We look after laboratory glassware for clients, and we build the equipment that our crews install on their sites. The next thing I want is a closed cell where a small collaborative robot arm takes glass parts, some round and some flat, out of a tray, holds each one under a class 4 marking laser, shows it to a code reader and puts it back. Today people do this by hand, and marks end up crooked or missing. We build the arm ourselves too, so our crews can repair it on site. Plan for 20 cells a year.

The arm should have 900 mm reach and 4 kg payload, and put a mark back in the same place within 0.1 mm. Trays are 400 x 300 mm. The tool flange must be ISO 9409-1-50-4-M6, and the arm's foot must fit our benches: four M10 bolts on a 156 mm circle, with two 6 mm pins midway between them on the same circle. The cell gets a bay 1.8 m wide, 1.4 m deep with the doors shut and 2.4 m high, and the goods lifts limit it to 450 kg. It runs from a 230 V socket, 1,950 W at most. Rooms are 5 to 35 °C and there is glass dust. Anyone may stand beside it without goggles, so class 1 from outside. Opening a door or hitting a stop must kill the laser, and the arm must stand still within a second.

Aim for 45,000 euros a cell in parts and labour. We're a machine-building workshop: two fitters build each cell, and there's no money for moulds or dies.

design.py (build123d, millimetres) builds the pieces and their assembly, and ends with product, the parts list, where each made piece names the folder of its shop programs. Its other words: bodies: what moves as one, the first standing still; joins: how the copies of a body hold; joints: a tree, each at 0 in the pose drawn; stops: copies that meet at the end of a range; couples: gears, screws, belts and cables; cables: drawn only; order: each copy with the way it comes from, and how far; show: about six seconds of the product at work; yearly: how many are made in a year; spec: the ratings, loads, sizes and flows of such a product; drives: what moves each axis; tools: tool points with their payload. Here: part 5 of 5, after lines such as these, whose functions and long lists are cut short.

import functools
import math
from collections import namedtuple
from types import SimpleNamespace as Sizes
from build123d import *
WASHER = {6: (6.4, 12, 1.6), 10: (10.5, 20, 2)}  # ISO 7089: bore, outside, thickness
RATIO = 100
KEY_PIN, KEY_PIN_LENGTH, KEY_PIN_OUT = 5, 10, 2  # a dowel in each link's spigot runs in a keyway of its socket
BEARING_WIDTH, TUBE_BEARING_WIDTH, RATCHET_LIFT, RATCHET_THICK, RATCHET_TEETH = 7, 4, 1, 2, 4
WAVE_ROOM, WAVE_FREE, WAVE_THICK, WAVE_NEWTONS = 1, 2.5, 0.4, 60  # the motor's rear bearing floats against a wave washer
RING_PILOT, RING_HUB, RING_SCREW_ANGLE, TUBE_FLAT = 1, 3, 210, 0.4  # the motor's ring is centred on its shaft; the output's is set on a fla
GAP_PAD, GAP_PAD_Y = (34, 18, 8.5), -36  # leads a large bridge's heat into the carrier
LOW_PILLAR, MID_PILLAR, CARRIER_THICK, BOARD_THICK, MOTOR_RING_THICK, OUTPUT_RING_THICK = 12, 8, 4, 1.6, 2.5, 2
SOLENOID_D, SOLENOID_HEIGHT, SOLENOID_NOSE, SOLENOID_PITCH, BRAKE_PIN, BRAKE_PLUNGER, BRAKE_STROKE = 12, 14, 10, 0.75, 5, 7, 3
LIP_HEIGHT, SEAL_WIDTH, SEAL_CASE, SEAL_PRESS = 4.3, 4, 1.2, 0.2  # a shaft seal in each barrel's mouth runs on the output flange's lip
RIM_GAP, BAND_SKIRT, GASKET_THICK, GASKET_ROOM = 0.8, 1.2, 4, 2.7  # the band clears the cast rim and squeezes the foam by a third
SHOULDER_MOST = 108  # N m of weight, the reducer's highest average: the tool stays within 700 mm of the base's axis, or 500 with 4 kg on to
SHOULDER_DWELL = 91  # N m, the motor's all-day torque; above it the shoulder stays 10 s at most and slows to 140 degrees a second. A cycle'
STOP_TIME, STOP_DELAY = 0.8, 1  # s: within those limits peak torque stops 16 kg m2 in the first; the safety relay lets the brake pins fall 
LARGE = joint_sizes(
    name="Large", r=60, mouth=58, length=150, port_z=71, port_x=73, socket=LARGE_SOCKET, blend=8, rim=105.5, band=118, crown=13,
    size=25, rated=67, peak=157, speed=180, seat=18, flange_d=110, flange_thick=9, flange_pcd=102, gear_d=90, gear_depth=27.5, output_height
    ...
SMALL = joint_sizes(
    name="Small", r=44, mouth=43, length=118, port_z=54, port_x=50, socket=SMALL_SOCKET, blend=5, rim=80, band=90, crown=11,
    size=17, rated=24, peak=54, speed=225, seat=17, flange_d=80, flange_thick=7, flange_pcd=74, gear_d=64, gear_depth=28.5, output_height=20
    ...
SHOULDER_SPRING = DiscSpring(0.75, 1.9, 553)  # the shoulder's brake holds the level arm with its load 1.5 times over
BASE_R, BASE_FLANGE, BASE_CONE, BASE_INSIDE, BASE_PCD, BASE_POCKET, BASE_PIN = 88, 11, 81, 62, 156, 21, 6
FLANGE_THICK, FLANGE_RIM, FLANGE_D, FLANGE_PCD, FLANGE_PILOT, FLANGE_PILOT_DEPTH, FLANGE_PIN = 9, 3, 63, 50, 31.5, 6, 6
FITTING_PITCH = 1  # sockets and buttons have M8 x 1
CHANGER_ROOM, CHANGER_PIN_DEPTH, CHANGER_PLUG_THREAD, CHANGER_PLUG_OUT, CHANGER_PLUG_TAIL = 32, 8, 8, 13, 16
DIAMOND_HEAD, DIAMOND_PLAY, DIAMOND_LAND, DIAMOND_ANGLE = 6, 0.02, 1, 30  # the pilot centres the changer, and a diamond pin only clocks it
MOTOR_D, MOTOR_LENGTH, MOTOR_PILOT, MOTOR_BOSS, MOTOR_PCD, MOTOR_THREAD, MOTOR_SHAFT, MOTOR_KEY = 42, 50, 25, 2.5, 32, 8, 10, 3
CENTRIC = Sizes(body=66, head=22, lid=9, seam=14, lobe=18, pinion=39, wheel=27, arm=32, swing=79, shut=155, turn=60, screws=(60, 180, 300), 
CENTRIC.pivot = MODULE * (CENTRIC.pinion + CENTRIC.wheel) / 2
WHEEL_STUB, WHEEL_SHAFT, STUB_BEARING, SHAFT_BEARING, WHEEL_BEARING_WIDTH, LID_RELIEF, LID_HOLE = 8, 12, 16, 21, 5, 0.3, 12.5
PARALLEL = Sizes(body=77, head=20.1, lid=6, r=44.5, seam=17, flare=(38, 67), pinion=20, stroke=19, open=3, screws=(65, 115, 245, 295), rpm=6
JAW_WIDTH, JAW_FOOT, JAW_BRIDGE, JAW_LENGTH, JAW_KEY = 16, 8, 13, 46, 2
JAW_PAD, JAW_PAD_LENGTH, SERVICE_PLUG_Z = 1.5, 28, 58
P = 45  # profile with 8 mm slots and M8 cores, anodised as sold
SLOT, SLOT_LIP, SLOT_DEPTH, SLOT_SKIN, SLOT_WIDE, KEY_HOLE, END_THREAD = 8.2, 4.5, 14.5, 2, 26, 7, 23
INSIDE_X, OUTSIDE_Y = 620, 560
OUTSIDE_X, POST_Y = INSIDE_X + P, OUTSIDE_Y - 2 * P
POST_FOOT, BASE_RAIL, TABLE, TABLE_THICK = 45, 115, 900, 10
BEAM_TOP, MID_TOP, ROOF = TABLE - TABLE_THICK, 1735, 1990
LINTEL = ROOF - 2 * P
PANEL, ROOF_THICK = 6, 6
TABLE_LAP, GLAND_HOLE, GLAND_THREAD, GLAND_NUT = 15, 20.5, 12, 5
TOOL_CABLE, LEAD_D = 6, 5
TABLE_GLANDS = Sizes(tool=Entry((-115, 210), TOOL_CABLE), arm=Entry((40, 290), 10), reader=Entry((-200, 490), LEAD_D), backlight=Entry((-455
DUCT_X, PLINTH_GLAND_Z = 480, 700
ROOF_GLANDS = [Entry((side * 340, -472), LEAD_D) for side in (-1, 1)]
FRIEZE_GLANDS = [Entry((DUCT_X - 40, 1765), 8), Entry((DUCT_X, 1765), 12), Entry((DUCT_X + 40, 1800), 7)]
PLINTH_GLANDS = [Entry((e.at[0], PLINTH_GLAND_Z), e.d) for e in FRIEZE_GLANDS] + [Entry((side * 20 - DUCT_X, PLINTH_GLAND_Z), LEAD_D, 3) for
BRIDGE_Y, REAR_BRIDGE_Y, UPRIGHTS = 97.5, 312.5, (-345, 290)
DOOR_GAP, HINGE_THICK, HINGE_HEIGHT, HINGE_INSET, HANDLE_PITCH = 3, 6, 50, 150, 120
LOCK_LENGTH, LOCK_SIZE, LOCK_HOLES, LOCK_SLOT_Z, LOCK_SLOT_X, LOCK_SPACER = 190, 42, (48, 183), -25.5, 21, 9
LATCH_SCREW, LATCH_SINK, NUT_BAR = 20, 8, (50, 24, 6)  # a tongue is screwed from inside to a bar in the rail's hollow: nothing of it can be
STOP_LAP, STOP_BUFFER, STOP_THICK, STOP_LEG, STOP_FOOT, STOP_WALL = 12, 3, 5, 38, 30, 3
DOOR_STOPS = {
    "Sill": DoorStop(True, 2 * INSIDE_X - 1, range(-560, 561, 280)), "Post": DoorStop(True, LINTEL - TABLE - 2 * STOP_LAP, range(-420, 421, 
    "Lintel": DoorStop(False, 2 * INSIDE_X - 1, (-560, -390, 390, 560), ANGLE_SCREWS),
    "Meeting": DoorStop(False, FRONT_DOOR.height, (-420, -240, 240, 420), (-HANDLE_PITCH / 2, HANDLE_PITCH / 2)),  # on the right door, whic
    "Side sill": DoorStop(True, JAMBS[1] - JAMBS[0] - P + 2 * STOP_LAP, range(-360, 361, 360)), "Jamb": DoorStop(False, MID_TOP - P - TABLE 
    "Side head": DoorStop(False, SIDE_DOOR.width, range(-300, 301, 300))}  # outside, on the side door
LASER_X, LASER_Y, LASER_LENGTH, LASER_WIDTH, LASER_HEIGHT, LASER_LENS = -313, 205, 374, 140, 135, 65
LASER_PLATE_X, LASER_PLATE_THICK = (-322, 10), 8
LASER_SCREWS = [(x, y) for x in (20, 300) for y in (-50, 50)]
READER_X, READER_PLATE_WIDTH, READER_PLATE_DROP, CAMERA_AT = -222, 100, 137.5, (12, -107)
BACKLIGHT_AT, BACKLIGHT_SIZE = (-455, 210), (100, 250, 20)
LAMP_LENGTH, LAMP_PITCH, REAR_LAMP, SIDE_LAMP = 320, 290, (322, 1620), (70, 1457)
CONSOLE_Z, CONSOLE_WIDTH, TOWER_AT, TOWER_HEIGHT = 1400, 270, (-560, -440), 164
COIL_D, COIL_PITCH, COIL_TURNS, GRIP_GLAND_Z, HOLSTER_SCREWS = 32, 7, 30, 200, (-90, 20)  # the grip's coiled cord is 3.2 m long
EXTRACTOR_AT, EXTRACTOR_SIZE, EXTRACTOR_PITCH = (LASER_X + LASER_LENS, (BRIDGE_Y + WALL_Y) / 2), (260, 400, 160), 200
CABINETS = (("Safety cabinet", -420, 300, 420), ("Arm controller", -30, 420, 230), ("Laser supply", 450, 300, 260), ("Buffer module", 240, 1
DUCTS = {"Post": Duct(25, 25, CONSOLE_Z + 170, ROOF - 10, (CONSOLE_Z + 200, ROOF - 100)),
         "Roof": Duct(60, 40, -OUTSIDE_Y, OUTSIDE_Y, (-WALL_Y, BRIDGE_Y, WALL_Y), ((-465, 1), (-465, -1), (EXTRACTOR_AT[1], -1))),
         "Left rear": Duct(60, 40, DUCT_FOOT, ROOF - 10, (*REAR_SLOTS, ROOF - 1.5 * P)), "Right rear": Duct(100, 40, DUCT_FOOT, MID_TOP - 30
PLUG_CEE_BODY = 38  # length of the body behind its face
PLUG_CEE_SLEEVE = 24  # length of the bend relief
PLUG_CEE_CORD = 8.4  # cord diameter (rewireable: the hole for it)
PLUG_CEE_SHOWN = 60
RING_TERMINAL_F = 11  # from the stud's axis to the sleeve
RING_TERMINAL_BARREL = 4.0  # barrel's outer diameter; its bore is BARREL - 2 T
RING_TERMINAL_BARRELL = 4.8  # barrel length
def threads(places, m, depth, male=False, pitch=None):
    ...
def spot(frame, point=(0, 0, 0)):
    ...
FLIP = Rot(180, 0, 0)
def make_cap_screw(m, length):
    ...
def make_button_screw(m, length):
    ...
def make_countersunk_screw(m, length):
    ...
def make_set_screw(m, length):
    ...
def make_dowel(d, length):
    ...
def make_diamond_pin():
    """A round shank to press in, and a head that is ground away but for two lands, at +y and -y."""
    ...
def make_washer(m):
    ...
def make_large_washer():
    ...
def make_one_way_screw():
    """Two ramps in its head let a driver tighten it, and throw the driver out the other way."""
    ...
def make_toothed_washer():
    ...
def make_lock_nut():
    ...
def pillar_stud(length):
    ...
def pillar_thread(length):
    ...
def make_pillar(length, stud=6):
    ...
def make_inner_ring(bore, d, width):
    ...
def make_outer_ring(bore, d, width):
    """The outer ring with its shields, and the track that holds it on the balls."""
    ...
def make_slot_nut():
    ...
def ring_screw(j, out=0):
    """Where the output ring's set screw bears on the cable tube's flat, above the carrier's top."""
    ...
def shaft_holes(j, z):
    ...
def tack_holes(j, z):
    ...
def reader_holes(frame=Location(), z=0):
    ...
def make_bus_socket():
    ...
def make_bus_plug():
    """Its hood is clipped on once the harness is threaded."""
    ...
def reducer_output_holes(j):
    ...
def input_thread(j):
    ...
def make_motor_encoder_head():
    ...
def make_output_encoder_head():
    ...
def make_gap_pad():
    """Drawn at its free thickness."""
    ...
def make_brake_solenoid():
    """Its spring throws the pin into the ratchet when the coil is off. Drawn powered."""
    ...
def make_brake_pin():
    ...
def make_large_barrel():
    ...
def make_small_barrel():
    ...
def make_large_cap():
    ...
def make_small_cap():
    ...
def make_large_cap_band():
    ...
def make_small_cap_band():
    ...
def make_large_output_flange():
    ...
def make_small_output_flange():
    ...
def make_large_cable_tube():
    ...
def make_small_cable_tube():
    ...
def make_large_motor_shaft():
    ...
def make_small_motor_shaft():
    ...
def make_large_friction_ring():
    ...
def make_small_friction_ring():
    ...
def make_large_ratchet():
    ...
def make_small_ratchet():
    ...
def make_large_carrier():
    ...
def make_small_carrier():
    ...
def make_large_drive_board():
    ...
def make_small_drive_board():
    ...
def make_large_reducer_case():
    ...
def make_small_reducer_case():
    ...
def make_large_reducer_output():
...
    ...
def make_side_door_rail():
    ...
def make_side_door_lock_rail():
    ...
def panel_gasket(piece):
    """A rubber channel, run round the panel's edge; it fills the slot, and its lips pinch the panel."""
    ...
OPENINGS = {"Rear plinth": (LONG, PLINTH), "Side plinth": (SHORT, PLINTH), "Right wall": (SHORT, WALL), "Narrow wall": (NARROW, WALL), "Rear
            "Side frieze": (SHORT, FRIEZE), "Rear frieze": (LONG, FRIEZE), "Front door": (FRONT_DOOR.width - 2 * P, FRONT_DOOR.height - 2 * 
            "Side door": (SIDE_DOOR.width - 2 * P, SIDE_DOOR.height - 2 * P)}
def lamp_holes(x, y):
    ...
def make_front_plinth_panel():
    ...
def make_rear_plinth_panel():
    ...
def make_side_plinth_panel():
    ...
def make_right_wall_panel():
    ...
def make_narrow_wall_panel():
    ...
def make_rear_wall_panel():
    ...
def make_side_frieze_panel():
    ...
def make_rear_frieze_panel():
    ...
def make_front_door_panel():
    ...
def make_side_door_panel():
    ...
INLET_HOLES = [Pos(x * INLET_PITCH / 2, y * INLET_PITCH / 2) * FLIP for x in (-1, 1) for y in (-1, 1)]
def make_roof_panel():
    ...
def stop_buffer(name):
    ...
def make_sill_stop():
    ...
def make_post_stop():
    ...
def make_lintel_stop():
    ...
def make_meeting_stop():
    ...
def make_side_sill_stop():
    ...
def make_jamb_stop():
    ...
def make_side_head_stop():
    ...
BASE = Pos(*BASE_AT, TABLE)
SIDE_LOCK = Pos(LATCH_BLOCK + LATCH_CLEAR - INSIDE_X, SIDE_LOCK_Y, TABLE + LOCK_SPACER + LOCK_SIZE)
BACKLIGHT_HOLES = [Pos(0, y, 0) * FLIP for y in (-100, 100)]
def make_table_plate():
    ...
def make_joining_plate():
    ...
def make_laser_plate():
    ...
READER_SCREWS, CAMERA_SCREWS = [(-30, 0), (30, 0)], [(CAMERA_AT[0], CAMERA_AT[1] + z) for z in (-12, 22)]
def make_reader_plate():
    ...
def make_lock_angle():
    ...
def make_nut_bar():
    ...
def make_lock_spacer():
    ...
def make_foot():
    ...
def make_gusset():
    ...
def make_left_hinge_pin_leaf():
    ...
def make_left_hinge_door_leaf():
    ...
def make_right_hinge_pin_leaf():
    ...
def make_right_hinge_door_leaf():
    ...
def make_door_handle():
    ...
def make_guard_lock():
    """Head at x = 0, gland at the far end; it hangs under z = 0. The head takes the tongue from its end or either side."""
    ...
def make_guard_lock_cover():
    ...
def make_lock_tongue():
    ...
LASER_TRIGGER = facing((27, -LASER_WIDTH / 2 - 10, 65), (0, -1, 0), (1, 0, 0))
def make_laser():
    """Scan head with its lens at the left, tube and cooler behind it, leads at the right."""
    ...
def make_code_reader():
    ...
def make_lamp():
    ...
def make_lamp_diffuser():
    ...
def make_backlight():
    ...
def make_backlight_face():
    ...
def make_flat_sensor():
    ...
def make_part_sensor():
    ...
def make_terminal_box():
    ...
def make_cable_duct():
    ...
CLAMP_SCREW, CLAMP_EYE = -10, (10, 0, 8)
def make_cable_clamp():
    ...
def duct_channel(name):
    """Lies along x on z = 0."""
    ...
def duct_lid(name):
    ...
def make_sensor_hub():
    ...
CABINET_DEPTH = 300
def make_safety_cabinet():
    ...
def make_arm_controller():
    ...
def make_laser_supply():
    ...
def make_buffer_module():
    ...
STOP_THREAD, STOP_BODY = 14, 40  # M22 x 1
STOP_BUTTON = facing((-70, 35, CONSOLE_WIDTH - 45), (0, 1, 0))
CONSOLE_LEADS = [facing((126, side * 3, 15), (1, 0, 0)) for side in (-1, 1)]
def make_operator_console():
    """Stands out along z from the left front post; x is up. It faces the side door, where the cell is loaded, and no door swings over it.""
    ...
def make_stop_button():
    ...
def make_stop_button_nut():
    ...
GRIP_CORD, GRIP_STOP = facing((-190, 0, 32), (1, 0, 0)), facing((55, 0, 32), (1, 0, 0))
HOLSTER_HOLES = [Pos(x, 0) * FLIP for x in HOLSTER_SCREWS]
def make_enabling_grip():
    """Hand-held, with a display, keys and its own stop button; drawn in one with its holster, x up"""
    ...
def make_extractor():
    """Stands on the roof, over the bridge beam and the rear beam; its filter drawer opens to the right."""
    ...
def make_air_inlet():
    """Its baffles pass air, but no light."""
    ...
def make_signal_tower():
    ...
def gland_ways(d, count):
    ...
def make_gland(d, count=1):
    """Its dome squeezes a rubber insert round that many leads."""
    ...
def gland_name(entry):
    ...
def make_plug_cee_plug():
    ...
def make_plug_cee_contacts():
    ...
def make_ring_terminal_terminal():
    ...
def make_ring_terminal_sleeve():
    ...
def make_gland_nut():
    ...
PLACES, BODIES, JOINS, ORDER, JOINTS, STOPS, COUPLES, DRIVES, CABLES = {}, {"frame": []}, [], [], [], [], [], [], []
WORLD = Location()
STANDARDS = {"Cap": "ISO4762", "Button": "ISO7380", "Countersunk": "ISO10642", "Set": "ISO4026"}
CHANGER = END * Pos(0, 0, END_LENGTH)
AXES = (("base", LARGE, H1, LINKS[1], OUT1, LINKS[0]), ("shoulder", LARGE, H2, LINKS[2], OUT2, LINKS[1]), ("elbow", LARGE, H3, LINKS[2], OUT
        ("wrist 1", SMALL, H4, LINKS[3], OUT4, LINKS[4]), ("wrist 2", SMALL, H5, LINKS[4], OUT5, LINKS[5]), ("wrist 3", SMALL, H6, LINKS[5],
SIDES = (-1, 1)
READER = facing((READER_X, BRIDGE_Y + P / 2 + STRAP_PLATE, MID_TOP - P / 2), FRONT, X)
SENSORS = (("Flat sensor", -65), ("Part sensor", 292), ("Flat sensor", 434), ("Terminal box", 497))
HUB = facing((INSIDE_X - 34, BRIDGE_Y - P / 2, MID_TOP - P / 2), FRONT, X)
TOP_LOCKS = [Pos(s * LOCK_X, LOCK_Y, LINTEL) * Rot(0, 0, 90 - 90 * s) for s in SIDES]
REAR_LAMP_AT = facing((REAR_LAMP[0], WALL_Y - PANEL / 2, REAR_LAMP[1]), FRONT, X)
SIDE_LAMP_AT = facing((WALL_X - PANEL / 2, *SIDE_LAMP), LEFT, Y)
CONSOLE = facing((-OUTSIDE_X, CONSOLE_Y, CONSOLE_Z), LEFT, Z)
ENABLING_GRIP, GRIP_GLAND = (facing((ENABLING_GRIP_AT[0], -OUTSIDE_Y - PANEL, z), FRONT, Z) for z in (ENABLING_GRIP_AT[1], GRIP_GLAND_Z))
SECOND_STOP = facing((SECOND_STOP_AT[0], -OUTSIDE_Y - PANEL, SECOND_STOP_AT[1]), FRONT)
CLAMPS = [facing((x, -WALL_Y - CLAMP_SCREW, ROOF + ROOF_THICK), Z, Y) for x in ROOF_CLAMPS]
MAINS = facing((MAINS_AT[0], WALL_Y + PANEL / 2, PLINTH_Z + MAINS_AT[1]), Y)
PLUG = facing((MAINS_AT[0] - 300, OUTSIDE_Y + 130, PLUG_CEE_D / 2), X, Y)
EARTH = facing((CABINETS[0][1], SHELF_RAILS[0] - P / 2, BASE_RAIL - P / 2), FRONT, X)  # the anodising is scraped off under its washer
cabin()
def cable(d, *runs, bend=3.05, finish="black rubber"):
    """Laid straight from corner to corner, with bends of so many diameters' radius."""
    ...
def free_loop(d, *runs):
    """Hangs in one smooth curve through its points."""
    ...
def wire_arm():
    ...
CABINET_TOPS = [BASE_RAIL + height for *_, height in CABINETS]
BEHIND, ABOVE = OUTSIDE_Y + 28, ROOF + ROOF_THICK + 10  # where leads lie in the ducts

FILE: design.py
def wire_cabin():
    lay = lambda d, *points, **how: cable(d, ("frame", WORLD, *points), **how)
    safety, control, supply, buffer = ((x, top) for (_, x, *_), top in zip(CABINETS, CABINET_TOPS))
    into = lambda case, dx, y, z=PLINTH_GLAND_Z: [(case[0] + dx, y, z), (case[0] + dx, y, case[1])]
    down_behind = lambda x, z: [(x, BEHIND, z), (x, BEHIND, PLINTH_GLAND_Z)]

    # Mains, earth and the links between the cabinets
    inlet = spot(MAINS)
    (px, py, pz), (ex, ey, ez) = spot(PLUG, (0, 0, PLUG_CEE_BODY + PLUG_CEE_SLEEVE + PLUG_CEE_SHOWN)), spot(EARTH, (RING_TERMINAL_F + RING_TERMINAL_BARRELL - 1, 0, WASHER[6][2] + RING_TERMINAL_BARREL / 2))
    lay(PLUG_CEE_CORD, (px, py, pz), (inlet[0], py, pz), (inlet[0], py, inlet[2]), (inlet[0], CABINET_DEPTH / 2, inlet[2]))
    lay(3, (ex, ey, ez), (ex + 30, ey, ez), (ex + 30, ey, BASE_RAIL + 45), (ex + 30, -CABINET_DEPTH / 2, BASE_RAIL + 45), finish="#9acd32 rubber")
    for case, y, z in ((control, -100, 600), (control, -70, 600), (supply, -130, 630), (supply, -40, 630)):
        lay(8, *into(safety, 120, y, z)[::-1], *into(case, -100, y, z))
    lay(8, *into(buffer, 0, 0, 420)[::-1], *into(control, 170, 0, 420))
    lay(LEAD_D, *into(buffer, 0, 30, 570)[::-1], *into(safety, 120, 30, 570))
    free_loop(10, ("frame", BASE * BASE_PLUG, (0, 0, 34), (0, 0, 36)), ("frame", WORLD, (92, 190, 963), (74, 250, 966), (46, 283, 943), *[(*TABLE_GLANDS.arm.at, TABLE - drop) for drop in (-10, 0, 40, 60)],
                                                                           (40, 120, control[1] + 100), (40, 120, control[1])))

    # Laser: power and control, out through the frieze
    tail, (power, signal, trunk) = LASER_X + LASER_LENGTH, (e.at for e in FRIEZE_GLANDS)
    foot = MID_TOP + LASER_PLATE_THICK
    lay(12, (tail + 205, LASER_Y, foot + 45), (345, LASER_Y, foot + 45), (385, 225, 1825), (signal[0], 330, signal[1]), *down_behind(*signal), *into(supply, signal[0] - supply[0], 100), bend=3.4)
    lay(8, (tail + 119, LASER_Y - 20, foot + 112), (tail + 175, LASER_Y - 20, foot + 112), (300, LASER_Y - 45, 1805), (360, 220, 1755), (power[0], 360, power[1]), *down_behind(*power),
        *into(supply, power[0] - supply[0], 100), bend=5)
    # Two pale leads drop from the scan head over the bridge rail: one to the pointer on the lens, one to trigger the reader
    front, lens, reader = BRIDGE_Y - P / 2 - 5, (LASER_X + LASER_LENS - 28, LASER_Y, foot - 22), spot(READER, (CAMERA_AT[0], CAMERA_AT[1] + 33, 12))
    for dx, x, ending in ((-5, -286, [(-290, 110, 1668), (-305, *lens[1:]), lens]), (5, -225, [(*reader[:2], 1668), reader])):
        px, py, pz = spot(Pos(LASER_X, LASER_Y, foot) * LASER_TRIGGER, (dx, 0, 0))
        lay(4, (px, py, pz), (px, 100, pz), (x - 2 * dx, front, 1752), (x, front, 1688), *ending, finish="white rubber")

    # Sensors and lamps to the hub, and the hub's trunk
    hub_x, hub_y, hub_z = spot(HUB, (0, 0, 15))
    to_hub = lambda k, *points: lay(4, *points, (hub_x - 20 + 8 * k, hub_y, hub_z - 78), (hub_x - 20 + 8 * k, hub_y, hub_z - 48), bend=8)
    under, rear = MID_TOP - P - 8, BRIDGE_Y + P / 2 + 4
    for k, (piece, x) in enumerate(SENSORS):
        half = {"Flat sensor": 15, "Part sensor": 12, "Terminal box": 17}[piece]
        sag = [(x + 60, rear + 25, under - 24), (x + 125, rear + 10, under - 28), (x + 200, rear + 25, under + 25)] if k == 0 else []
        along = [(505, rear + 25 + 5 * k, under + 25 * (k == 0))] if k < 3 else []
        to_hub(k, (x, BRIDGE_Y + half, under), (x, rear + 25 + 5 * k, under), *sag, *along, (530 + 5 * k, rear + 10 + 5 * k, under - 45))
    to_hub(4, spot(REAR_LAMP_AT, (LAMP_LENGTH / 2, 0, 26)), (515, 507, 1622), (530, 480, 1675), (590, 300, 1672))
    to_hub(5, spot(SIDE_LAMP_AT, (LAMP_LENGTH / 2, 0, 26)), (612, 330, 1460), (612, 400, 1640), (608, 200, 1655))
    lay(7, (hub_x, hub_y, hub_z + 48), (hub_x, hub_y, 1810), (590, 440, 1830), (trunk[0], 470, trunk[1]), *down_behind(*trunk), (trunk[0], 440, PLINTH_GLAND_Z), (trunk[0], 360, 660),
        (safety[0] + 130, 300, 660), *into(safety, 130, 120, 660), bend=5)

    # The reader's lead goes down in the rear post's slot
    slot, (gx, gy) = (-INSIDE_X - 8, POST_Y + P / 2), TABLE_GLANDS.reader.at
    lay(5, spot(READER, (CAMERA_AT[0] - 19, CAMERA_AT[1] + 20, 20)), (-290, 103, 1630), (-373, 200, 1600), (-470, 330, 1590), (-560, slot[1], 1635), (*slot, 1590), (*slot, 960), (-576, slot[1], 925), (-400, gy, 930),
        (gx, gy, 930), (gx, gy, 760), *into(safety, 100, 120), bend=5)
    (gx, gy), (lx, ly) = TABLE_GLANDS.backlight.at, TABLE_GLANDS.lock.at
    lay(LEAD_D, (gx, BACKLIGHT_AT[1] + BACKLIGHT_SIZE[1] / 2, TABLE + 15), (gx, gy, TABLE + 15), (gx, gy, 760), *into(safety, -35, 60, 720))
    lay(5, spot(SIDE_LOCK, (LOCK_LENGTH + 20, 0, -LOCK_SIZE / 2)), (lx, ly, TABLE + LOCK_SPACER + LOCK_SIZE / 2), (lx, ly, safety[1]))

    x, y, z = spot(SECOND_STOP, (0, 0, -STOP_BODY))
    lay(5, (x, y, z), (x, -300, z), (safety[0] - 60, -300, z), *into(safety, -60, -100, z))

    # The enabling grip's cord hangs in its coil, and ends in the safety cabinet, with slack for taking the plinth's front off
    x, y, z = spot(ENABLING_GRIP * GRIP_CORD)
    corners = ((x, y), (x + COIL_D, y), (x + COIL_D, y - COIL_D), (x, y - COIL_D))
    coil = [(*corners[k % 4], z - 30 - COIL_PITCH * k / 4) for k in range(4 * COIL_TURNS)]
    lay(LEAD_D, spot(ENABLING_GRIP * GRIP_STOP, (0, 0, -STOP_BODY)), *coil,
        *[(x + dx, y, GRIP_GLAND_Z) for dx, y in ((0, y - COIL_D), (0, -490), (250, -380), (0, -270), (0, -CABINET_DEPTH / 2))])

    # Along the roof duct and down the left rear one, in two bundles of three: the console and its stop button, the tower, both locks and the extractor
    def over_roof(k, y, *points):
        (x, z), d, count = PLINTH_GLANDS[3 + k // 3]
        dx, dz = gland_ways(d, count)[k % 3]
        x, top, back = x + dx, ABOVE - dz, BEHIND - dz
        lay(d, *points, (x, y, top), (x, back, top), (x, back, z + dz), *into(safety, x - safety[0], 120 - dz, z + dz))

    def up_the_post(lead):
        x, y, z = spot(lead)
        return y, [(x, y, z - 20), (x, y, ABOVE + 8), (x + 60, y, ABOVE + 8)]

    y, way_up = up_the_post(CONSOLE * CONSOLE_LEADS[0])
    over_roof(0, y, spot(CONSOLE * STOP_BUTTON, (0, 0, -STOP_BODY)), spot(CONSOLE * STOP_BUTTON, (0, 0, -STOP_BODY - 18)), spot(CONSOLE * CONSOLE_LEADS[0], (0, 0, -70)), *way_up[1:])
    y, way_up = up_the_post(CONSOLE * CONSOLE_LEADS[1])
    over_roof(2, y, *way_up)
    over_roof(1, TOWER_AT[1], (TOWER_AT[0] + 25, TOWER_AT[1], ROOF + ROOF_THICK + 6))
    along = [[], [spot(at, (CLAMP_EYE[0], side * 40, CLAMP_EYE[2])) for at, side in zip(CLAMPS[::-1], SIDES)]]
    for k, (lock, ((x, y), *_)) in enumerate(zip(TOP_LOCKS, ROOF_GLANDS)):
        over_roof(3 + k, y - 20 * k, spot(lock, (LOCK_LENGTH + 20, 0, -LOCK_SIZE / 2)), spot(lock, (LOCK_LENGTH + 45, 0, -LOCK_SIZE / 2)), (x, y, LINTEL + 30), (x, y, ABOVE + 18), *along[k])
    over_roof(5, EXTRACTOR_AT[1], (EXTRACTOR_AT[0] - EXTRACTOR_SIZE[0] / 2, EXTRACTOR_AT[1], ABOVE))


wire_arm()
wire_cabin()

ARM_JOINTS = [name for name, *_ in AXES]
ABOVE_TRAY, AT_TRAY, UNDER_LASER = (-23, 28, 12, -20, -3, 23), (-23, 39, 20, -29, -3, 36), (-100, 25, 27, -55, -148, -139)


def go(pose, seconds, **hand):
    return {"move": dict(zip(ARM_JOINTS, pose)) | {name.replace("_", " "): value for name, value in hand.items()}, "seconds": seconds}


SHOW = [go(ABOVE_TRAY, 0.8, three_fingers=-40), go(AT_TRAY, 0.5), go((), 0.7, three_fingers=35), go(ABOVE_TRAY, 0.5), go(UNDER_LASER, 1.4), {"light": True, "seconds": 0.4},
        go(ABOVE_TRAY, 1.4, two_fingers=80), go((0,) * 6, 0.8, three_fingers=0, two_fingers=0)]


def copies(name, piece):
    return [place * piece for place in PLACES[name]]


if __name__ == "__main__":
    assembly = Compound(children=[
        *copies("Front post", make_front_post()),  # Front post
        *copies("Rear post", make_rear_post()),  # Rear post
        *copies("Base side rail", make_base_side_rail()),  # Base side rail
        *copies("Table side beam", make_table_side_beam()),  # Table side beam
        *copies("Side rail", make_side_rail()),  # Side rail
        *copies("Roof side beam", make_roof_side_beam()),  # Roof side beam
        *copies("Long rail", make_long_rail()),  # Long rail
        *copies("Front beam", make_front_beam()),  # Front beam
        *copies("Long beam", make_long_beam()),  # Long beam
        *copies("Arm beam", make_arm_beam()),  # Arm beam
        *copies("Door jamb", make_door_jamb()),  # Door jamb
        *copies("Rear stile", make_rear_stile()),  # Rear stile
        *copies("Bridge beam", make_bridge_beam()),  # Bridge beam
        *copies("Bridge rail", make_bridge_rail()),  # Bridge rail
        *copies("Rear bridge rail", make_rear_bridge_rail()),  # Rear bridge rail
        *copies("Bridge upright", make_bridge_upright()),  # Bridge upright
        *copies("Safety cabinet", make_safety_cabinet()),  # Safety cabinet
        *copies("Slot nut M6", make_slot_nut()),  # Slot nut M6
        *copies("Arm controller", make_arm_controller()),  # Arm controller
        *copies("Laser supply", make_laser_supply()),  # Laser supply
        *copies("Washer M6", make_washer(6)),  # Washer M6
        *copies("Earth terminal", make_ring_terminal_terminal()),  # Earth terminal
        *copies("Earth terminal sleeve", make_ring_terminal_sleeve()),  # Earth terminal sleeve
        *copies("Toothed washer", make_toothed_washer()),  # Toothed washer
        *copies("Front plinth panel", make_front_plinth_panel()),  # Front plinth panel
        *copies("Table plate", make_table_plate()),  # Table plate
        *copies("Base", make_base()),  # Base
        *copies("Dowel 6x14", make_dowel(6, 14)),  # Dowel 6x14
        *copies("Diamond pin 6x14", make_diamond_pin()),  # Diamond pin 6x14
        *copies("Cable gland 5", make_gland(5)),  # Cable gland 5
        *copies("Cable gland 6", make_gland(6)),  # Cable gland 6
        *copies("Cable gland 7", make_gland(7)),  # Cable gland 7
        *copies("Cable gland 8", make_gland(8)),  # Cable gland 8
        *copies("Cable gland 10", make_gland(10)),  # Cable gland 10
        *copies("Cable gland 12", make_gland(12)),  # Cable gland 12
        *copies("Cable gland 5 x3", make_gland(5, 3)),  # Cable gland 5 x3
        *copies("Guard lock", make_guard_lock()),  # Guard lock
        *copies("Guard lock cover", make_guard_lock_cover()),  # Guard lock cover
        *copies("Backlight", make_backlight()),  # Backlight
        *copies("Backlight face", make_backlight_face()),  # Backlight face
        *copies("Lock spacer", make_lock_spacer()),  # Lock spacer
        *copies("Base socket", make_base_socket()),  # Base socket
        *copies("Washer M10", make_washer(10)),  # Washer M10
        *copies("Large barrel", make_large_barrel()),  # Large barrel
        *copies("Large stator", make_large_stator()),  # Large stator
        *copies("Large windings", make_large_windings()),  # Large windings
        *copies("Large motor bearing outer ring", make_outer_ring(LARGE.journal, LARGE.bearing_d, BEARING_WIDTH)),  # Large motor bearing outer ring
        *copies("Large motor bearing inner ring", make_inner_ring(LARGE.journal, LARGE.bearing_d, BEARING_WIDTH)),  # Large motor bearing inner ring
        *copies("Large reducer case", make_large_reducer_case()),  # Large reducer case
        *copies("Large reducer output", make_large_reducer_output()),  # Large reducer output
        *copies("Large reducer input", make_large_reducer_input()),  # Large reducer input
        *copies("Large motor shaft", make_large_motor_shaft()),  # Large motor shaft
        *copies("Large rotor", make_large_rotor()),  # Large rotor
        *copies("Large output flange", make_large_output_flange()),  # Large output flange
        *copies("Large cable tube", make_large_cable_tube()),  # Large cable tube
        *copies("Large output seal", make_large_output_seal()),  # Large output seal
        *copies("Large carrier", make_large_carrier()),  # Large carrier
        *copies("Large tube bearing outer ring", make_outer_ring(LARGE.tube_journal, LARGE.tube_bearing, TUBE_BEARING_WIDTH)),  # Large tube bearing outer ring
        *copies("Large tube bearing inner ring", make_inner_ring(LARGE.tube_journal, LARGE.tube_bearing, TUBE_BEARING_WIDTH)),  # Large tube bearing inner ring
        *copies("Brake solenoid", make_brake_solenoid()),  # Brake solenoid
        *copies("Brake pin", make_brake_pin()),  # Brake pin
        *copies("Large output encoder ring", make_large_output_encoder_ring()),  # Large output encoder ring
        *copies("Motor encoder head", make_motor_encoder_head()),  # Motor encoder head
        *copies("Output encoder head", make_output_encoder_head()),  # Output encoder head
        *copies("Large friction ring", make_large_friction_ring()),  # Large friction ring
        *copies("Large ratchet", make_large_ratchet()),  # Large ratchet
        *copies("Large disc spring", make_large_disc_spring()),  # Large disc spring
        *copies("Large motor encoder ring", make_large_motor_encoder_ring()),  # Large motor encoder ring
        *copies("Pillar 12", make_pillar(12, pillar_stud(12))),  # Pillar 12
        *copies("Pillar 8", make_pillar(8, pillar_stud(8))),  # Pillar 8
        *copies("Large drive board", make_large_drive_board()),  # Large drive board
        *copies("Pillar 30", make_pillar(30, pillar_stud(30))),  # Pillar 30
        *copies("Large cap band", make_large_cap_band()),  # Large cap band
        *copies("Large cap gasket", make_large_cap_gasket()),  # Large cap gasket
        *copies("Large cap", make_large_cap()),  # Large cap
        *copies("Small barrel", make_small_barrel()),  # Small barrel
        *copies("Small stator", make_small_stator()),  # Small stator
        *copies("Small windings", make_small_windings()),  # Small windings
        *copies("Small motor bearing outer ring", make_outer_ring(SMALL.journal, SMALL.bearing_d, BEARING_WIDTH)),  # Small motor bearing outer ring
        *copies("Small motor bearing inner ring", make_inner_ring(SMALL.journal, SMALL.bearing_d, BEARING_WIDTH)),  # Small motor bearing inner ring
        *copies("Small reducer case", make_small_reducer_case()),  # Small reducer case
        *copies("Small reducer output", make_small_reducer_output()),  # Small reducer output
        *copies("Small reducer input", make_small_reducer_input()),  # Small reducer input
        *copies("Small motor shaft", make_small_motor_shaft()),  # Small motor shaft
        *copies("Small rotor", make_small_rotor()),  # Small rotor
        *copies("Small output flange", make_small_output_flange()),  # Small output flange
        *copies("Small cable tube", make_small_cable_tube()),  # Small cable tube
        *copies("Small output seal", make_small_output_seal()),  # Small output seal
        *copies("Small carrier", make_small_carrier()),  # Small carrier
        *copies("Small tube bearing outer ring", make_outer_ring(SMALL.tube_journal, SMALL.tube_bearing, TUBE_BEARING_WIDTH)),  # Small tube bearing outer ring
        *copies("Small tube bearing inner ring", make_inner_ring(SMALL.tube_journal, SMALL.tube_bearing, TUBE_BEARING_WIDTH)),  # Small tube bearing inner ring
        *copies("Small output encoder ring", make_small_output_encoder_ring()),  # Small output encoder ring
        *copies("Small friction ring", make_small_friction_ring()),  # Small friction ring
        *copies("Small ratchet", make_small_ratchet()),  # Small ratchet
        *copies("Small disc spring", make_small_disc_spring()),  # Small disc spring
        *copies("Small motor encoder ring", make_small_motor_encoder_ring()),  # Small motor encoder ring
        *copies("Small drive board", make_small_drive_board()),  # Small drive board
        *copies("Small cap band", make_small_cap_band()),  # Small cap band
        *copies("Small cap gasket", make_small_cap_gasket()),  # Small cap gasket
        *copies("Small cap", make_small_cap()),  # Small cap
        *copies("Upper arm", make_upper_arm()),  # Upper arm
        *copies("Forearm", make_forearm()),  # Forearm
        *copies("Upper arm strap", make_upper_arm_strap()),  # Upper arm strap
        *copies("Forearm strap", make_forearm_strap()),  # Forearm strap
        *copies("Tool flange", make_tool_flange()),  # Tool flange
        *copies("Pillar 5", make_pillar(5, pillar_stud(5))),  # Pillar 5
        *copies("Tool board", make_tool_board()),  # Tool board
        *copies("Tool socket", make_tool_socket()),  # Tool socket
        *copies("Guide button", make_guide_button()),  # Guide button
        *copies("End module", make_end_module()),  # End module
        *copies("Light ring", make_light_ring()),  # Light ring
        *copies("Camera pod", make_camera_pod()),  # Camera pod
        *copies("Wrist camera", make_wrist_camera()),  # Wrist camera
        *copies("Centric head", make_centric_head()),  # Centric head
        *copies("Centric motor", make_centric_motor()),  # Centric motor
        *copies("Centric motor shaft", make_centric_motor_shaft()),  # Centric motor shaft
        *copies("Centric pinion", make_centric_pinion()),  # Centric pinion
        *copies("Gripper board", make_gripper_board()),  # Gripper board
        *copies("Centric body", make_centric_body()),  # Centric body
        *copies("Centric lid", make_centric_lid()),  # Centric lid
        *copies("Tool plate", make_tool_plate()),  # Tool plate
        *copies("Finger wheel", make_finger_wheel()),  # Finger wheel
        *copies("Wheel bearing outer ring", make_outer_ring(WHEEL_STUB, STUB_BEARING, WHEEL_BEARING_WIDTH)),  # Wheel bearing outer ring
        *copies("Wheel bearing inner ring", make_inner_ring(WHEEL_STUB, STUB_BEARING, WHEEL_BEARING_WIDTH)),  # Wheel bearing inner ring
        *copies("Finger bearing outer ring", make_outer_ring(WHEEL_SHAFT, SHAFT_BEARING, WHEEL_BEARING_WIDTH)),  # Finger bearing outer ring
        *copies("Finger bearing inner ring", make_inner_ring(WHEEL_SHAFT, SHAFT_BEARING, WHEEL_BEARING_WIDTH)),  # Finger bearing inner ring
        *copies("Finger", make_finger()),  # Finger
        *copies("Fingertip", make_fingertip()),  # Fingertip
        *copies("Parallel head", make_parallel_head()),  # Parallel head
        *copies("Parallel motor", make_parallel_motor()),  # Parallel motor
        *copies("Parallel motor shaft", make_parallel_motor_shaft()),  # Parallel motor shaft
        *copies("Parallel pinion", make_parallel_pinion()),  # Parallel pinion
        *copies("Parallel body", make_parallel_body()),  # Parallel body
        *copies("Parallel lid", make_parallel_lid()),  # Parallel lid
        *copies("Rack", make_rack()),  # Rack
        *copies("Jaw", make_jaw()),  # Jaw
        *copies("Elbow", make_elbow()),  # Elbow
        *copies("Dual changer", make_dual_changer()),  # Dual changer
        *copies("Joining plate", make_joining_plate()),  # Joining plate
        *copies("Laser plate", make_laser_plate()),  # Laser plate
        *copies("Laser", make_laser()),  # Laser
        *copies("Reader plate", make_reader_plate()),  # Reader plate
        *copies("Code reader", make_code_reader()),  # Code reader
        *copies("Flat sensor", make_flat_sensor()),  # Flat sensor
        *copies("Part sensor", make_part_sensor()),  # Part sensor
        *copies("Terminal box", make_terminal_box()),  # Terminal box
        *copies("Sensor hub", make_sensor_hub()),  # Sensor hub
        *copies("Gusset", make_gusset()),  # Gusset
        *copies("Lock angle", make_lock_angle()),  # Lock angle
        *copies("Front door stile", make_front_door_stile()),  # Front door stile
        *copies("Front door rail", make_front_door_rail()),  # Front door rail
        *copies("Front door lock rail", make_front_door_lock_rail()),  # Front door lock rail
        *copies("Lock tongue", make_lock_tongue()),  # Lock tongue
        *copies("Door handle", make_door_handle()),  # Door handle
        *copies("Left hinge pin leaf", make_left_hinge_pin_leaf()),  # Left hinge pin leaf
        *copies("Left hinge door leaf", make_left_hinge_door_leaf()),  # Left hinge door leaf
        *copies("Front door panel", make_front_door_panel()),  # Front door panel
        *copies("Right hinge pin leaf", make_right_hinge_pin_leaf()),  # Right hinge pin leaf
        *copies("Right hinge door leaf", make_right_hinge_door_leaf()),  # Right hinge door leaf
        *copies("Side door stile", make_side_door_stile()),  # Side door stile

        *copies("Side door lock rail", make_side_door_lock_rail()),  # Side door lock rail
        *copies("Side door rail", make_side_door_rail()),  # Side door rail
        *copies("Side door panel", make_side_door_panel()),  # Side door panel
        *copies("Lamp", make_lamp()),  # Lamp
        *copies("Lamp diffuser", make_lamp_diffuser()),  # Lamp diffuser
        *copies("Cable duct", make_cable_duct()),  # Cable duct
        *copies("Operator console", make_operator_console()),  # Operator console
        *copies("Stop button", make_stop_button()),  # Stop button
        *copies("Roof panel", make_roof_panel()),  # Roof panel
        *copies("Rear plinth panel", make_rear_plinth_panel()),  # Rear plinth panel
        *copies("Rear frieze panel", make_rear_frieze_panel()),  # Rear frieze panel
        *copies("Signal tower", make_signal_tower()),  # Signal tower
        *copies("Gland nut", make_gland_nut()),  # Gland nut
        *copies("Mains gland", make_gland(PLUG_CEE_CORD)),  # Mains gland
        *copies("Levelling foot", make_foot()),  # Levelling foot
        *copies("Lock nut M10", make_lock_nut()),  # Lock nut M10
        *copies("Side plinth panel", make_side_plinth_panel()),  # Side plinth panel
        *copies("Right wall panel", make_right_wall_panel()),  # Right wall panel
        *copies("Narrow wall panel", make_narrow_wall_panel()),  # Narrow wall panel
        *copies("Rear wall panel", make_rear_wall_panel()),  # Rear wall panel
        *copies("Side frieze panel", make_side_frieze_panel()),  # Side frieze panel
        *copies("Mains plug", make_plug_cee_plug()),  # Mains plug
        *copies("Mains plug contacts", make_plug_cee_contacts()),  # Mains plug contacts
        *copies("Sill stop", make_sill_stop()),  # Sill stop
        *copies("Sill buffer", stop_buffer("Sill")),  # Sill buffer
        *copies("Post stop", make_post_stop()),  # Post stop
        *copies("Post buffer", stop_buffer("Post")),  # Post buffer
        *copies("Lintel stop", make_lintel_stop()),  # Lintel stop
        *copies("Lintel buffer", stop_buffer("Lintel")),  # Lintel buffer
        *copies("Meeting stop", make_meeting_stop()),  # Meeting stop
        *copies("Meeting buffer", stop_buffer("Meeting")),  # Meeting buffer
        *copies("Side sill stop", make_side_sill_stop()),  # Side sill stop
        *copies("Side sill buffer", stop_buffer("Side sill")),  # Side sill buffer
        *copies("Jamb stop", make_jamb_stop()),  # Jamb stop
        *copies("Jamb buffer", stop_buffer("Jamb")),  # Jamb buffer
        *copies("Side head stop", make_side_head_stop()),  # Side head stop
        *copies("Side head buffer", stop_buffer("Side head")),  # Side head buffer
        *copies("Rear plinth gasket", panel_gasket("Rear plinth")),  # Rear plinth gasket
        *copies("Side plinth gasket", panel_gasket("Side plinth")),  # Side plinth gasket
        *copies("Right wall gasket", panel_gasket("Right wall")),  # Right wall gasket
        *copies("Narrow wall gasket", panel_gasket("Narrow wall")),  # Narrow wall gasket
        *copies("Rear wall gasket", panel_gasket("Rear wall")),  # Rear wall gasket
        *copies("Side frieze gasket", panel_gasket("Side frieze")),  # Side frieze gasket
        *copies("Rear frieze gasket", panel_gasket("Rear frieze")),  # Rear frieze gasket
        *copies("Front door gasket", panel_gasket("Front door")),  # Front door gasket
        *copies("Side door gasket", panel_gasket("Side door")),  # Side door gasket
        *copies("Extractor", make_extractor()),  # Extractor
        *copies("Air inlet", make_air_inlet()),  # Air inlet
        *copies("Enabling grip", make_enabling_grip()),  # Enabling grip
        *copies("Stop button nut", make_stop_button_nut()),  # Stop button nut
        *copies("Cable clamp", make_cable_clamp()),  # Cable clamp
        *copies("Post duct", duct_channel("Post")),  # Post duct
        *copies("Post duct lid", duct_lid("Post")),  # Post duct lid
        *copies("Roof duct", duct_channel("Roof")),  # Roof duct
        *copies("Roof duct lid", duct_lid("Roof")),  # Roof duct lid
        *copies("Left rear duct", duct_channel("Left rear")),  # Left rear duct
        *copies("Left rear duct lid", duct_lid("Left rear")),  # Left rear duct lid
        *copies("Right rear duct", duct_channel("Right rear")),  # Right rear duct
        *copies("Right rear duct lid", duct_lid("Right rear")),  # Right rear duct lid
        *copies("Cable clip", make_cable_clip()),  # Cable clip
        *copies("Nut bar", make_nut_bar()),  # Nut bar
        *copies("Buffer module", make_buffer_module()),  # Buffer module
        *copies("Large washer M6", make_large_washer()),  # Large washer M6
        *copies("Changer plug", make_changer_plug()),  # Changer plug
        *copies("Jaw pad", make_jaw_pad()),  # Jaw pad
        *copies("Gap pad", make_gap_pad()),  # Gap pad
        *copies("Shoulder disc spring", make_shoulder_disc_spring()),  # Shoulder disc spring
        *copies("Large brake shim", make_large_brake_shim()),  # Large brake shim
        *copies("Small brake shim", make_small_brake_shim()),  # Small brake shim
        *copies("Bus socket", make_bus_socket()),  # Bus socket
        *copies("Bus plug", make_bus_plug()),  # Bus plug
        *copies("Large wave washer", make_large_wave_washer()),  # Large wave washer
        *copies("Small wave washer", make_small_wave_washer()),  # Small wave washer
        *copies("Dowel 5x10", make_dowel(KEY_PIN, KEY_PIN_LENGTH)),  # Dowel 5x10
        *copies("Button screw M6x16", make_button_screw(6, 16)),  # Button screw M6x16
        *copies("Button screw M6x20", make_button_screw(6, 20)),  # Button screw M6x20
        *copies("Cap screw M5x60", make_cap_screw(5, 60)),  # Cap screw M5x60
        *copies("Countersunk screw M6x20", make_countersunk_screw(6, 20)),  # Countersunk screw M6x20
        *copies("Cap screw M10x25", make_cap_screw(10, 25)),  # Cap screw M10x25
        *copies("Cap screw M2x12", make_cap_screw(2, 12)),  # Cap screw M2x12
        *copies("Cap screw M4x16", make_cap_screw(4, 16)),  # Cap screw M4x16
        *copies("Cap screw M3x45", make_cap_screw(3, 45)),  # Cap screw M3x45
        *copies("Cap screw M4x10", make_cap_screw(4, 10)),  # Cap screw M4x10
        *copies("Button screw M3x8", make_button_screw(3, 8)),  # Button screw M3x8
        *copies("Cap screw M3x12", make_cap_screw(3, 12)),  # Cap screw M3x12
        *copies("Cap screw M3x40", make_cap_screw(3, 40)),  # Cap screw M3x40
        *copies("Cap screw M3x8", make_cap_screw(3, 8)),  # Cap screw M3x8
        *copies("Button screw M3x5", make_button_screw(3, 5)),  # Button screw M3x5
        *copies("Button screw M4x12", make_button_screw(4, 12)),  # Button screw M4x12
        *copies("Countersunk screw M3x10", make_countersunk_screw(3, 10)),  # Countersunk screw M3x10
        *copies("Cap screw M4x12", make_cap_screw(4, 12)),  # Cap screw M4x12
        *copies("Cap screw M4x35", make_cap_screw(4, 35)),  # Cap screw M4x35
        *copies("Cap screw M4x20", make_cap_screw(4, 20)),  # Cap screw M4x20
        *copies("Button screw M4x35", make_button_screw(4, 35)),  # Button screw M4x35
        *copies("Countersunk screw M4x12", make_countersunk_screw(4, 12)),  # Countersunk screw M4x12
        *copies("Countersunk screw M3x12", make_countersunk_screw(3, 12)),  # Countersunk screw M3x12
        *copies("Cap screw M6x16", make_cap_screw(6, 16)),  # Cap screw M6x16
        *copies("Countersunk screw M4x25", make_countersunk_screw(4, 25)),  # Countersunk screw M4x25
        *copies("Countersunk screw M4x16", make_countersunk_screw(4, 16)),  # Countersunk screw M4x16
        *copies("Cap screw M5x50", make_cap_screw(5, 50)),  # Cap screw M5x50
        *copies("One-way screw M6x20", make_one_way_screw()),  # One-way screw M6x20
        *copies("Countersunk screw M6x16", make_countersunk_screw(6, 16)),  # Countersunk screw M6x16
        *copies("Button screw M8x25", make_button_screw(8, 25)),  # Button screw M8x25
        *copies("Button screw M6x12", make_button_screw(6, 12)),  # Button screw M6x12
        *copies("Button screw M6x25", make_button_screw(6, 25)),  # Button screw M6x25
        *copies("Cap screw M2x20", make_cap_screw(2, 20)),  # Cap screw M2x20
        *copies("Set screw M2x3", make_set_screw(2, 3)),  # Set screw M2x3
        *copies("Set screw M5x6", make_set_screw(5, 6)),  # Set screw M5x6
    ])


def made(material, finish, *names):
    return {name: {"folder": name.lower().replace(" ", "_"), "material": material, "finish": finish} for name in names}


def unit(what, material, finish, grams, tapped_holes=(), **more):
    return {"bought": what, "material": material, "finish": finish, "grams": grams, **({"threads": list(tapped_holes)} if tapped_holes else {}), **more}


def stud(m, length, pitch=None):
    return threads([WORLD], m, length, True, pitch)


def bearing_pieces(name, what, grams):
    return {f"{name} {part} ring": unit(f"sealed ball bearing {what}", "bearing steel", "bright steel", grams * share) for part, share in (("outer", 0.65), ("inner", 0.35))}


def sheet_ring_grams(bore, d, thick):
    return round(math.pi / 4 * (d ** 2 - bore ** 2) * thick * 0.00785, 1)


def spring_piece(j, spring):
    return unit(f"disc spring {j.spring_d} x {j.journal + 0.4} x {spring.thick}, {spring.free} free, {spring.newtons} N at {j.spring_height:g}", "spring steel", "blackened steel",
                sheet_ring_grams(j.journal + 0.4, j.spring_d, spring.thick), flexible=True)


GREY_PAINT, BRIGHT, ALLOY = "#55585e paint", "aluminium", "aluminium 6061-T6"
PIECES = {
    **made("aluminium 6063-T6", BRIGHT, *MEMBERS, "Lock angle"),
    **made("ABS", "#ecebe4 plastic", *[name for name in PLACES if name.endswith(" panel")]),
    **made("stainless steel 304", "stainless steel", "Table plate", "Finger", "Jaw"),
    **made("aluminium 5052-H32", BRIGHT, "Joining plate", "Laser plate", "Reader plate"),
    **made(ALLOY, BRIGHT, "Base", "Tool flange", "Tool plate", "Centric body", "Centric head", "Centric lid"),
    **made(ALLOY, "#a4a6ad anodised aluminium", "Parallel body", "Parallel head"),
    **made(ALLOY, "#3a3d42 anodised aluminium", "Parallel lid"),
    **made(ALLOY, "#a4a6ad paint", "End module"),
    **made("acrylic", "#c9ced6 plastic", "Light ring"),
    **made("PA12", "#a4a6ad plastic", "Camera pod"),
    **made("aluminium A356", GREY_PAINT, "Upper arm", "Forearm"),
    **made("aluminium A356", "#8f9296 paint", "Elbow"),
    **made("alloy steel 42CrMo4", "steel", "Centric pinion", "Parallel pinion", "Finger wheel", "Rack"),
    **made("mild steel S235", "zinc steel", "Nut bar"),
    **made("FR4", "green", "Tool board", "Gripper board"),
    **{name: {"bought": f"{STANDARDS[name.split()[0]]} {name.split()[-1]}"} for name in PLACES if name.split()[0] in STANDARDS},
    **{f"Pillar {n}": unit(f"male-female hexagon standoff M3 x {n}, brass", "brass", "brass", 0.2 * n + 0.3, stud(3, pillar_stud(n)) + threads([Pos(0, 0, n)], 3, pillar_thread(n)))
       for n in (5, MID_PILLAR, LOW_PILLAR, LARGE.top_pillar)},
    "Dowel 6x14": {"bought": "ISO2338 6x14"}, "Dowel 5x10": {"bought": "ISO2338 5x10"},
    "Diamond pin 6x14": unit(f"diamond locating pin, press-fit shank {FLANGE_PIN} m6 x {CHANGER_PIN_DEPTH}, head {FLANGE_PIN} e7 x {DIAMOND_HEAD}, lands {DIAMOND_LAND} wide", "hardened steel", "bright steel", 2.5),
    "Washer M6": {"bought": "ISO7089 M6"}, "Washer M10": {"bought": "ISO7089 M10"}, "Lock nut M10": {"bought": "ISO4032 M10"},
    "Toothed washer": unit("toothed lock washer M6, DIN 6797 A", "spring steel", "zinc steel", 0.3),
    "Slot nut M6": unit("T-slot nut for profile, slot 8, M6, steel", "mild steel", "zinc steel", 9.5, threads([Pos(0, 0, 1.2)], 6, 7.6)),
    "Levelling foot": unit("steel machine foot, plate 50, stud M10, 500 kg", "zinc steel", "zinc steel", 57, threads([Pos(0, 0, 74)], 10, 50, True)),
    "Gusset": unit("die-cast gusset for profile 45", "aluminium", BRIGHT, 55),
    **{f"{hand} hinge {leaf} leaf": unit(f"{leaf} leaf of a lift-off hinge for profile 45, {hand.lower()} hand", "aluminium", BRIGHT, grams) for hand in ("Left", "Right") for leaf, grams in (("pin", 48), ("door", 36))},
    "Door handle": unit("bridge handle 120", "PA6-GF30", "black plastic", 60),
    **{gland_name(e): unit(f"split cable gland M20 with a sealing insert {e.count} x {e.d}", "PA6", "black plastic", 12, stud(20, GLAND_THREAD))
       for e in [*vars(TABLE_GLANDS).values(), *ROOF_GLANDS, *PLINTH_GLANDS]},
    **{f"{name} duct{part}": unit(f"wiring duct {duct.width} x {duct.height} with lid, cut to {duct.end - duct.start:g}", "PVC", "#d8d8d4 plastic", round(0.0028 * girth * (duct.end - duct.start)))
       for name, duct in DUCTS.items() for part, girth in (("", duct.width + 2 * duct.height - 8), (" lid", duct.width + 14))},
    "Large washer M6": unit("large washer M6, ISO 7093", "mild steel", "zinc steel", 2.8),
    "Cable clip": unit(f"P-clip for a {TOOL_CABLE} mm cable, M4", "PA6", "black plastic", 0.6),
    "Lock spacer": unit("aluminium spacer 10 x 5.3 x 9", "aluminium", BRIGHT, 1.4),
    "Guard lock": unit("guard locking safety switch 24 V, 2 channels, 2500 N", "PA6-GF30", "black plastic", 430),
    "Guard lock cover": unit("guard locking safety switch 24 V, 2 channels, 2500 N", "PA6-GF30", "#c4283a plastic", 40),
    "Lock tongue": unit("tongue actuator on its block, for a guard locking switch", "stainless steel", "#b8303e plastic", 90),
    f"One-way screw M6x{LATCH_SCREW}": unit(f"one-way security screw M6 x {LATCH_SCREW}, not detachable as ISO 14119 asks", "stainless steel", "stainless steel", 5.5, stud(6, LATCH_SCREW)),
    "Laser": unit("carbon dioxide marking laser 10 W with scan head and lens, 30 V", "aluminium", "#24262e paint", 9000, threads([Pos(x, y, 0) * FLIP for x, y in LASER_SCREWS], 6, 12)),
    "Code reader": unit("code reading camera 24 V", "aluminium", "black plastic", 160, threads([Pos(x - CAMERA_AT[0], y - CAMERA_AT[1], 0) * FLIP for x, y in CAMERA_SCREWS], 6, 14)),
    "Wrist camera": unit("colour camera 5 megapixel with lens and LED ring light, 5 V", "aluminium", "black plastic", 90, threads(CAMERA_HOLES, 3, 6)),
    "Lamp": unit("LED machine light bar 24 V 6 W", "aluminium", BRIGHT, 260, threads([Pos(x, y, 0) * FLIP for x, y in lamp_holes(0, 0)], 6, 12)),
    "Lamp diffuser": unit("LED machine light bar 24 V 6 W", "PC", "#ffffff plastic", 40),
    "Backlight": unit("flat LED backlight 24 V 8 W", "aluminium", BRIGHT, 620, threads(BACKLIGHT_HOLES, 6, 12)),
    "Backlight face": unit("flat LED backlight 24 V 8 W", "acrylic", "#3c3c3c plastic", 80),
    "Flat sensor": unit("flat photoelectric sensor 24 V", "PBT-GF30", "#3a4048 plastic", 30),
    "Part sensor": unit("laser distance sensor 24 V", "PBT-GF30", "#69717d plastic", 50),
    "Terminal box": unit("junction box, 4 terminals", "PA6", "#2f5a58 plastic", 40),
    "Sensor hub": unit("sensor distribution box, 8 M12 ports, 24 V", "PA6-GF30", "#34363c plastic", 220),
    "Cable duct": unit("wiring duct 30 x 30", "PVC", "#d8d8d4 plastic", 45),
    "Safety cabinet": unit(f"control cabinet 230 V with isolator, fuses, safety relay with contacts delayed {STOP_DELAY} s, two contactors and 24 V 10 A supply", "mild steel", "light grey paint", 7000),
    "Arm controller": unit(f"robot control box, 230 V in, 48 V 27 A and 24 V 2 A out, with brake shunt, two-channel safety inputs and monitored limits: shoulder {SHOULDER_MOST} N m, "
                           f"{SHOULDER_DWELL} at full speed, stop time {STOP_TIME} s", "mild steel", "dark grey paint", 13500),
    "Buffer module": unit("capacitor buffer module, 48 V 27 A 1.5 kJ and 24 V 100 J, with mains-fail contact", "aluminium", "light grey paint", 2400),
    "Laser supply": unit("laser power supply 230 V to 30 V 10 A with marking controller", "mild steel", "light grey paint", 4000),
    "Operator console": unit("operator panel 10 inch in a housing with start, reset and a key for teaching, 24 V", "aluminium", "#45484e paint", 2800, threads([STOP_BUTTON], 22, STOP_THREAD + 2, pitch=1)),
    "Stop button": unit("compact emergency stop mushroom for a console, two channels, 24 V", "PA6", "#c0281e plastic", 60, stud(22, STOP_THREAD, 1)),
    "Stop button nut": unit("mounting nut M22 x 1 for a panel button", "PA6", "black plastic", 2, threads([FLIP], 22, GLAND_NUT, pitch=1)),
    "Enabling grip": unit("teach pendant with three-position enabling grip, display and keys, two channels, 24 V, with coiled cord and holster", "PA6-GF30", "#d9a520 plastic", 650,
                          threads(HOLSTER_HOLES, 6, 12) + threads([GRIP_STOP], 22, STOP_THREAD + 2, pitch=1)),
    "Extractor": unit("dust and fume extractor 24 V 70 W, 150 m3/h, with prefilter and H13 filter", "aluminium", "light grey paint", 6500),
    "Air inlet": unit("light-tight air inlet 170 with filter mat", "aluminium", "light grey paint", 520, threads(INLET_HOLES, 6, 12)),
    "Cable clamp": unit(f"cable clamp for profile, {LEAD_D} mm cable", "PA6", "black plastic", 9),
    **{f"{name} buffer": unit(f"self-adhesive rubber strip {STOP_LAP - DOOR_GAP} x {STOP_BUFFER}, cut to {stop.length:g}", "rubber EPDM", "black rubber", round(0.032 * stop.length)) for name, stop in DOOR_STOPS.items()},
    **{f"{name} gasket": unit(f"panel channel for slot 8 and {PANEL} mm sheet, cut to {2 * sum(sides) + 8 * SLOT_DEPTH:g}", "rubber EPDM", "grey rubber", round(0.1 * (sum(sides) + 2 * SLOT_DEPTH)))
       for name, sides in OPENINGS.items()},
    "Signal tower": unit("LED signal tower 24 V, three lights", "PC", "#d9a520 plastic", 140, stud(20, GLAND_THREAD)),
    "Mains gland": unit("cable gland M20", "PA6", "black plastic", 12, stud(20, GLAND_THREAD)),
    "Mains plug": unit("European mains plug CEE 7/7, 16 A, 2 m cord 3 x 1.5 mm2", "pvc", "black plastic", 257),
    "Mains plug contacts": unit("European mains plug CEE 7/7, 16 A, 2 m cord 3 x 1.5 mm2", "brass, nickel plated", "nickel", 7),
    "Earth terminal": unit("crimp ring terminal M6, blue, 1.5-2.5 mm2", "copper, tinned", "tin", 1.06),
    "Earth terminal sleeve": unit("crimp ring terminal M6, blue, 1.5-2.5 mm2", "pvc", "blue plastic", 0.09),
    "Gland nut": unit("lock nut M20 x 1.5 for a cable gland", "PA6", "black plastic", 2, threads([FLIP], 20, GLAND_NUT)),
    "Bus socket": unit("XT60 socket, upright, for a circuit board, 30 A", "PA6", "#d9a520 plastic", 3.5),
    "Bus plug": unit("XT60 plug with angled hood and cable grip, 30 A", "PA6", "#d9a520 plastic", 5),
    "Gap pad": unit("self-adhesive thermal gap pad {} x {} x {}, 3 W/mK".format(*GAP_PAD), "silicone", "grey rubber", 14),
    "Base socket": unit("hybrid circular connector M20, 48 V 30 A, safety lines, fieldbus and camera line, with plug", "brass", "black plastic", 70, stud(20, 10)),
    "Tool socket": unit("circular connector M8, 8 pins, 24 V 1.5 A, with cap", "brass", "dark grey plastic", 6, stud(8, 10, FITTING_PITCH)),
    "Guide button": unit("miniature panel push button M8", "brass", "grey plastic", 4, stud(8, 10, FITTING_PITCH)),
    "Upper arm strap": unit("hook-and-loop cable strap 22 with eye", "nylon webbing", "black fabric", 10),
    "Forearm strap": unit("hook-and-loop cable strap 22 with eye, short", "nylon webbing", "black fabric", 9),
    "Dual changer": unit("dual tool changer, ISO 9409-1-50-4-M6, 120 degrees", "aluminium", "#a4a6ad paint", 410,
                         threads(changer_holes(), 4, 11) + threads([CHANGER_PLUG], 8, CHANGER_PLUG_THREAD + 1, pitch=FITTING_PITCH)),
    "Changer plug": unit("circular connector M8, 4 pins, 24 V 4 A, with angled plug and strain relief", "brass", "black plastic", 12, stud(8, CHANGER_PLUG_THREAD, FITTING_PITCH)),
    "Jaw pad": unit(f"self-adhesive grip pad {JAW_WIDTH} x {JAW_PAD_LENGTH} x {JAW_PAD}", "rubber NBR", "dark grey rubber", 0.8),
    "Fingertip": unit("gripper fingertip 10 x 27, NBR on a steel pin, M4", "steel", "black rubber", 7, stud(4, 7)),
    **bearing_pieces("Wheel bearing", "688, 8 x 16 x 5", 4), **bearing_pieces("Finger bearing", "6801, 12 x 21 x 5", 6),
    "Brake solenoid": unit("spring-applied pin solenoid 48 V 2 W, 12 x 14, pin 5, stroke 3", "steel", "zinc steel", 9, stud(SOLENOID_NOSE, CARRIER_THICK, SOLENOID_PITCH)),
    "Brake pin": unit("spring-applied pin solenoid 48 V 2 W, 12 x 14, pin 5, stroke 3", "hardened steel", "bright steel", 4.9),
    "Motor encoder head": unit("magnetic encoder read head 5 V, absolute 17 bit, SSI with 3.3 V logic", "PBT-GF30", "black plastic", 2, threads(reader_holes(), 2, 5)),
    "Output encoder head": unit("magnetic encoder read head 5 V, absolute 19 bit, multi-turn without battery, SSI with 3.3 V logic", "PBT-GF30", "black plastic", 1.5),
}
for name, g in (("Centric", CENTRIC), ("Parallel", PARALLEL)):
    motor = f"flat planetary gear motor {MOTOR_D} x {MOTOR_LENGTH}, 24 V, {g.rpm} rpm, {g.rated} N m, {g.peak} N m at 2 A, with encoder and brake"
    PIECES |= {f"{name} motor": unit(motor, "steel", "steel", 300, threads(motor_screws(0), 4, MOTOR_THREAD) + threads(MOTOR_REAR, 3, 7)), f"{name} motor shaft": unit(motor, "hardened steel", "bright steel", 23)}
for j in (LARGE, SMALL):
    reducer, motor = f"strain wave reducer, hollow unit {j.size}, {RATIO} to 1, {j.rated} N m, flange {j.flange_d}", f"frameless torque motor {j.stator_d} x {j.stack}, {j.motor}"
    own = lambda *names: [f"{j.name} {name}" for name in names]
    PIECES |= {
        **made("aluminium A356", GREY_PAINT, *own("barrel")), **made("PA12", "#46484d plastic", *own("cap")), **made("PA12", "#c4c5c9 plastic", *own("cap band")),
        **made(ALLOY, BRIGHT, *own("output flange", "cable tube")), **made("aluminium 5052-H32", BRIGHT, *own("carrier")), **made("aluminium 7075-T6", BRIGHT, *own("motor shaft")),
        **made("phosphor bronze", "bronze", *own("friction ring")), **made("steel C45", "steel", *own("ratchet")), **made("FR4", "green", *own("drive board")),
        f"{j.name} reducer case": unit(reducer, "alloy steel", "grey steel", j.grams[0]),
        f"{j.name} reducer output": unit(reducer, "bearing steel", "bright steel", j.grams[1], threads(reducer_output_holes(j), j.m, 1.5 * j.m + 0.5)),
        f"{j.name} reducer input": unit(reducer, "alloy steel", "bright steel", j.grams[2], threads(shaft_holes(j, j.input_end), 3, input_thread(j)) + threads(tack_holes(j, j.input_end), 2, input_thread(j))),
        f"{j.name} stator": unit(motor, "laminated silicon steel", "steel", j.grams[3]),
        f"{j.name} windings": unit(motor, "copper, potted", "copper", j.grams[4]),
        f"{j.name} rotor": unit(motor, "steel ring with neodymium magnets", "nickel", j.grams[5]),
        f"{j.name} output seal": unit(f"rotary shaft seal {j.seal_bore} x {j.seal_d} x {SEAL_WIDTH} with dust lip, NBR on a steel case, greased", "rubber NBR", "black rubber", round(j.seal_d / 11)),
        f"{j.name} disc spring": spring_piece(j, j.spring),
        f"{j.name} brake shim": unit(f"shim ring DIN 988, {j.journal} x {j.shim_d} x {j.shim_thick}", "spring steel", "bright steel", sheet_ring_grams(j.journal, j.shim_d, j.shim_thick)),
        f"{j.name} wave washer": unit(f"wave washer for a {j.bearing_d} bearing, {WAVE_THICK} thick, {WAVE_FREE} free, {WAVE_NEWTONS} N at {WAVE_ROOM}", "spring steel", "blackened steel", round(j.bearing_d / 50, 1), flexible=True),
        f"{j.name} cap gasket": unit(f"self-adhesive foam strip 3 x {GASKET_THICK}, for a {2 * j.r} cap", "foam", "black rubber", 0.6),
        f"{j.name} motor encoder ring": unit(f"magnetic encoder ring {j.ring_d}, two tracks, absolute, bolted on a pilot", "stainless steel", "dark grey steel", round(j.ring_d / 3)),
        f"{j.name} output encoder ring": unit(f"magnetic encoder ring {j.ring_d}, two tracks, absolute, with hub", "stainless steel", "dark grey steel", round(j.ring_d * 0.55),
                                             threads([ring_screw(j, RING_HUB + TUBE_FLAT)], 2, RING_HUB)),
        **bearing_pieces(f"{j.name} motor bearing", f"{j.journal} x {j.bearing_d} x {BEARING_WIDTH}", round(0.85 * j.journal)),
        **bearing_pieces(f"{j.name} tube bearing", f"{j.tube_journal} x {j.tube_bearing} x {TUBE_BEARING_WIDTH}", round(0.25 * j.tube_journal))}
PIECES |= {"Shoulder disc spring": spring_piece(LARGE, SHOULDER_SPRING), **made("aluminium 6063-T6", BRIGHT, *[f"{name} stop" for name in DOOR_STOPS])}

product = {
    "name": "Cobot cell for laser marking glass",
    "yearly": 20,
    "pieces": PIECES,
    "bodies": BODIES,
    "joins": JOINS,
    "joints": JOINTS,
    "stops": STOPS,
    "couples": COUPLES,
    "drives": DRIVES,
    "tools": [{"on": "Tool flange-1", "at": spot(CHANGER), "payload_kg": 4}],
    "cables": CABLES,
    "order": ORDER,
    "show": SHOW,
    "spec": {"grams": 345000, "volts": 230, "watts": 1950, "mates": [["Tool flange-1", f"PCD {FLANGE_PCD}"], ["Base-1", f"PCD {BASE_PCD}"]]},
}
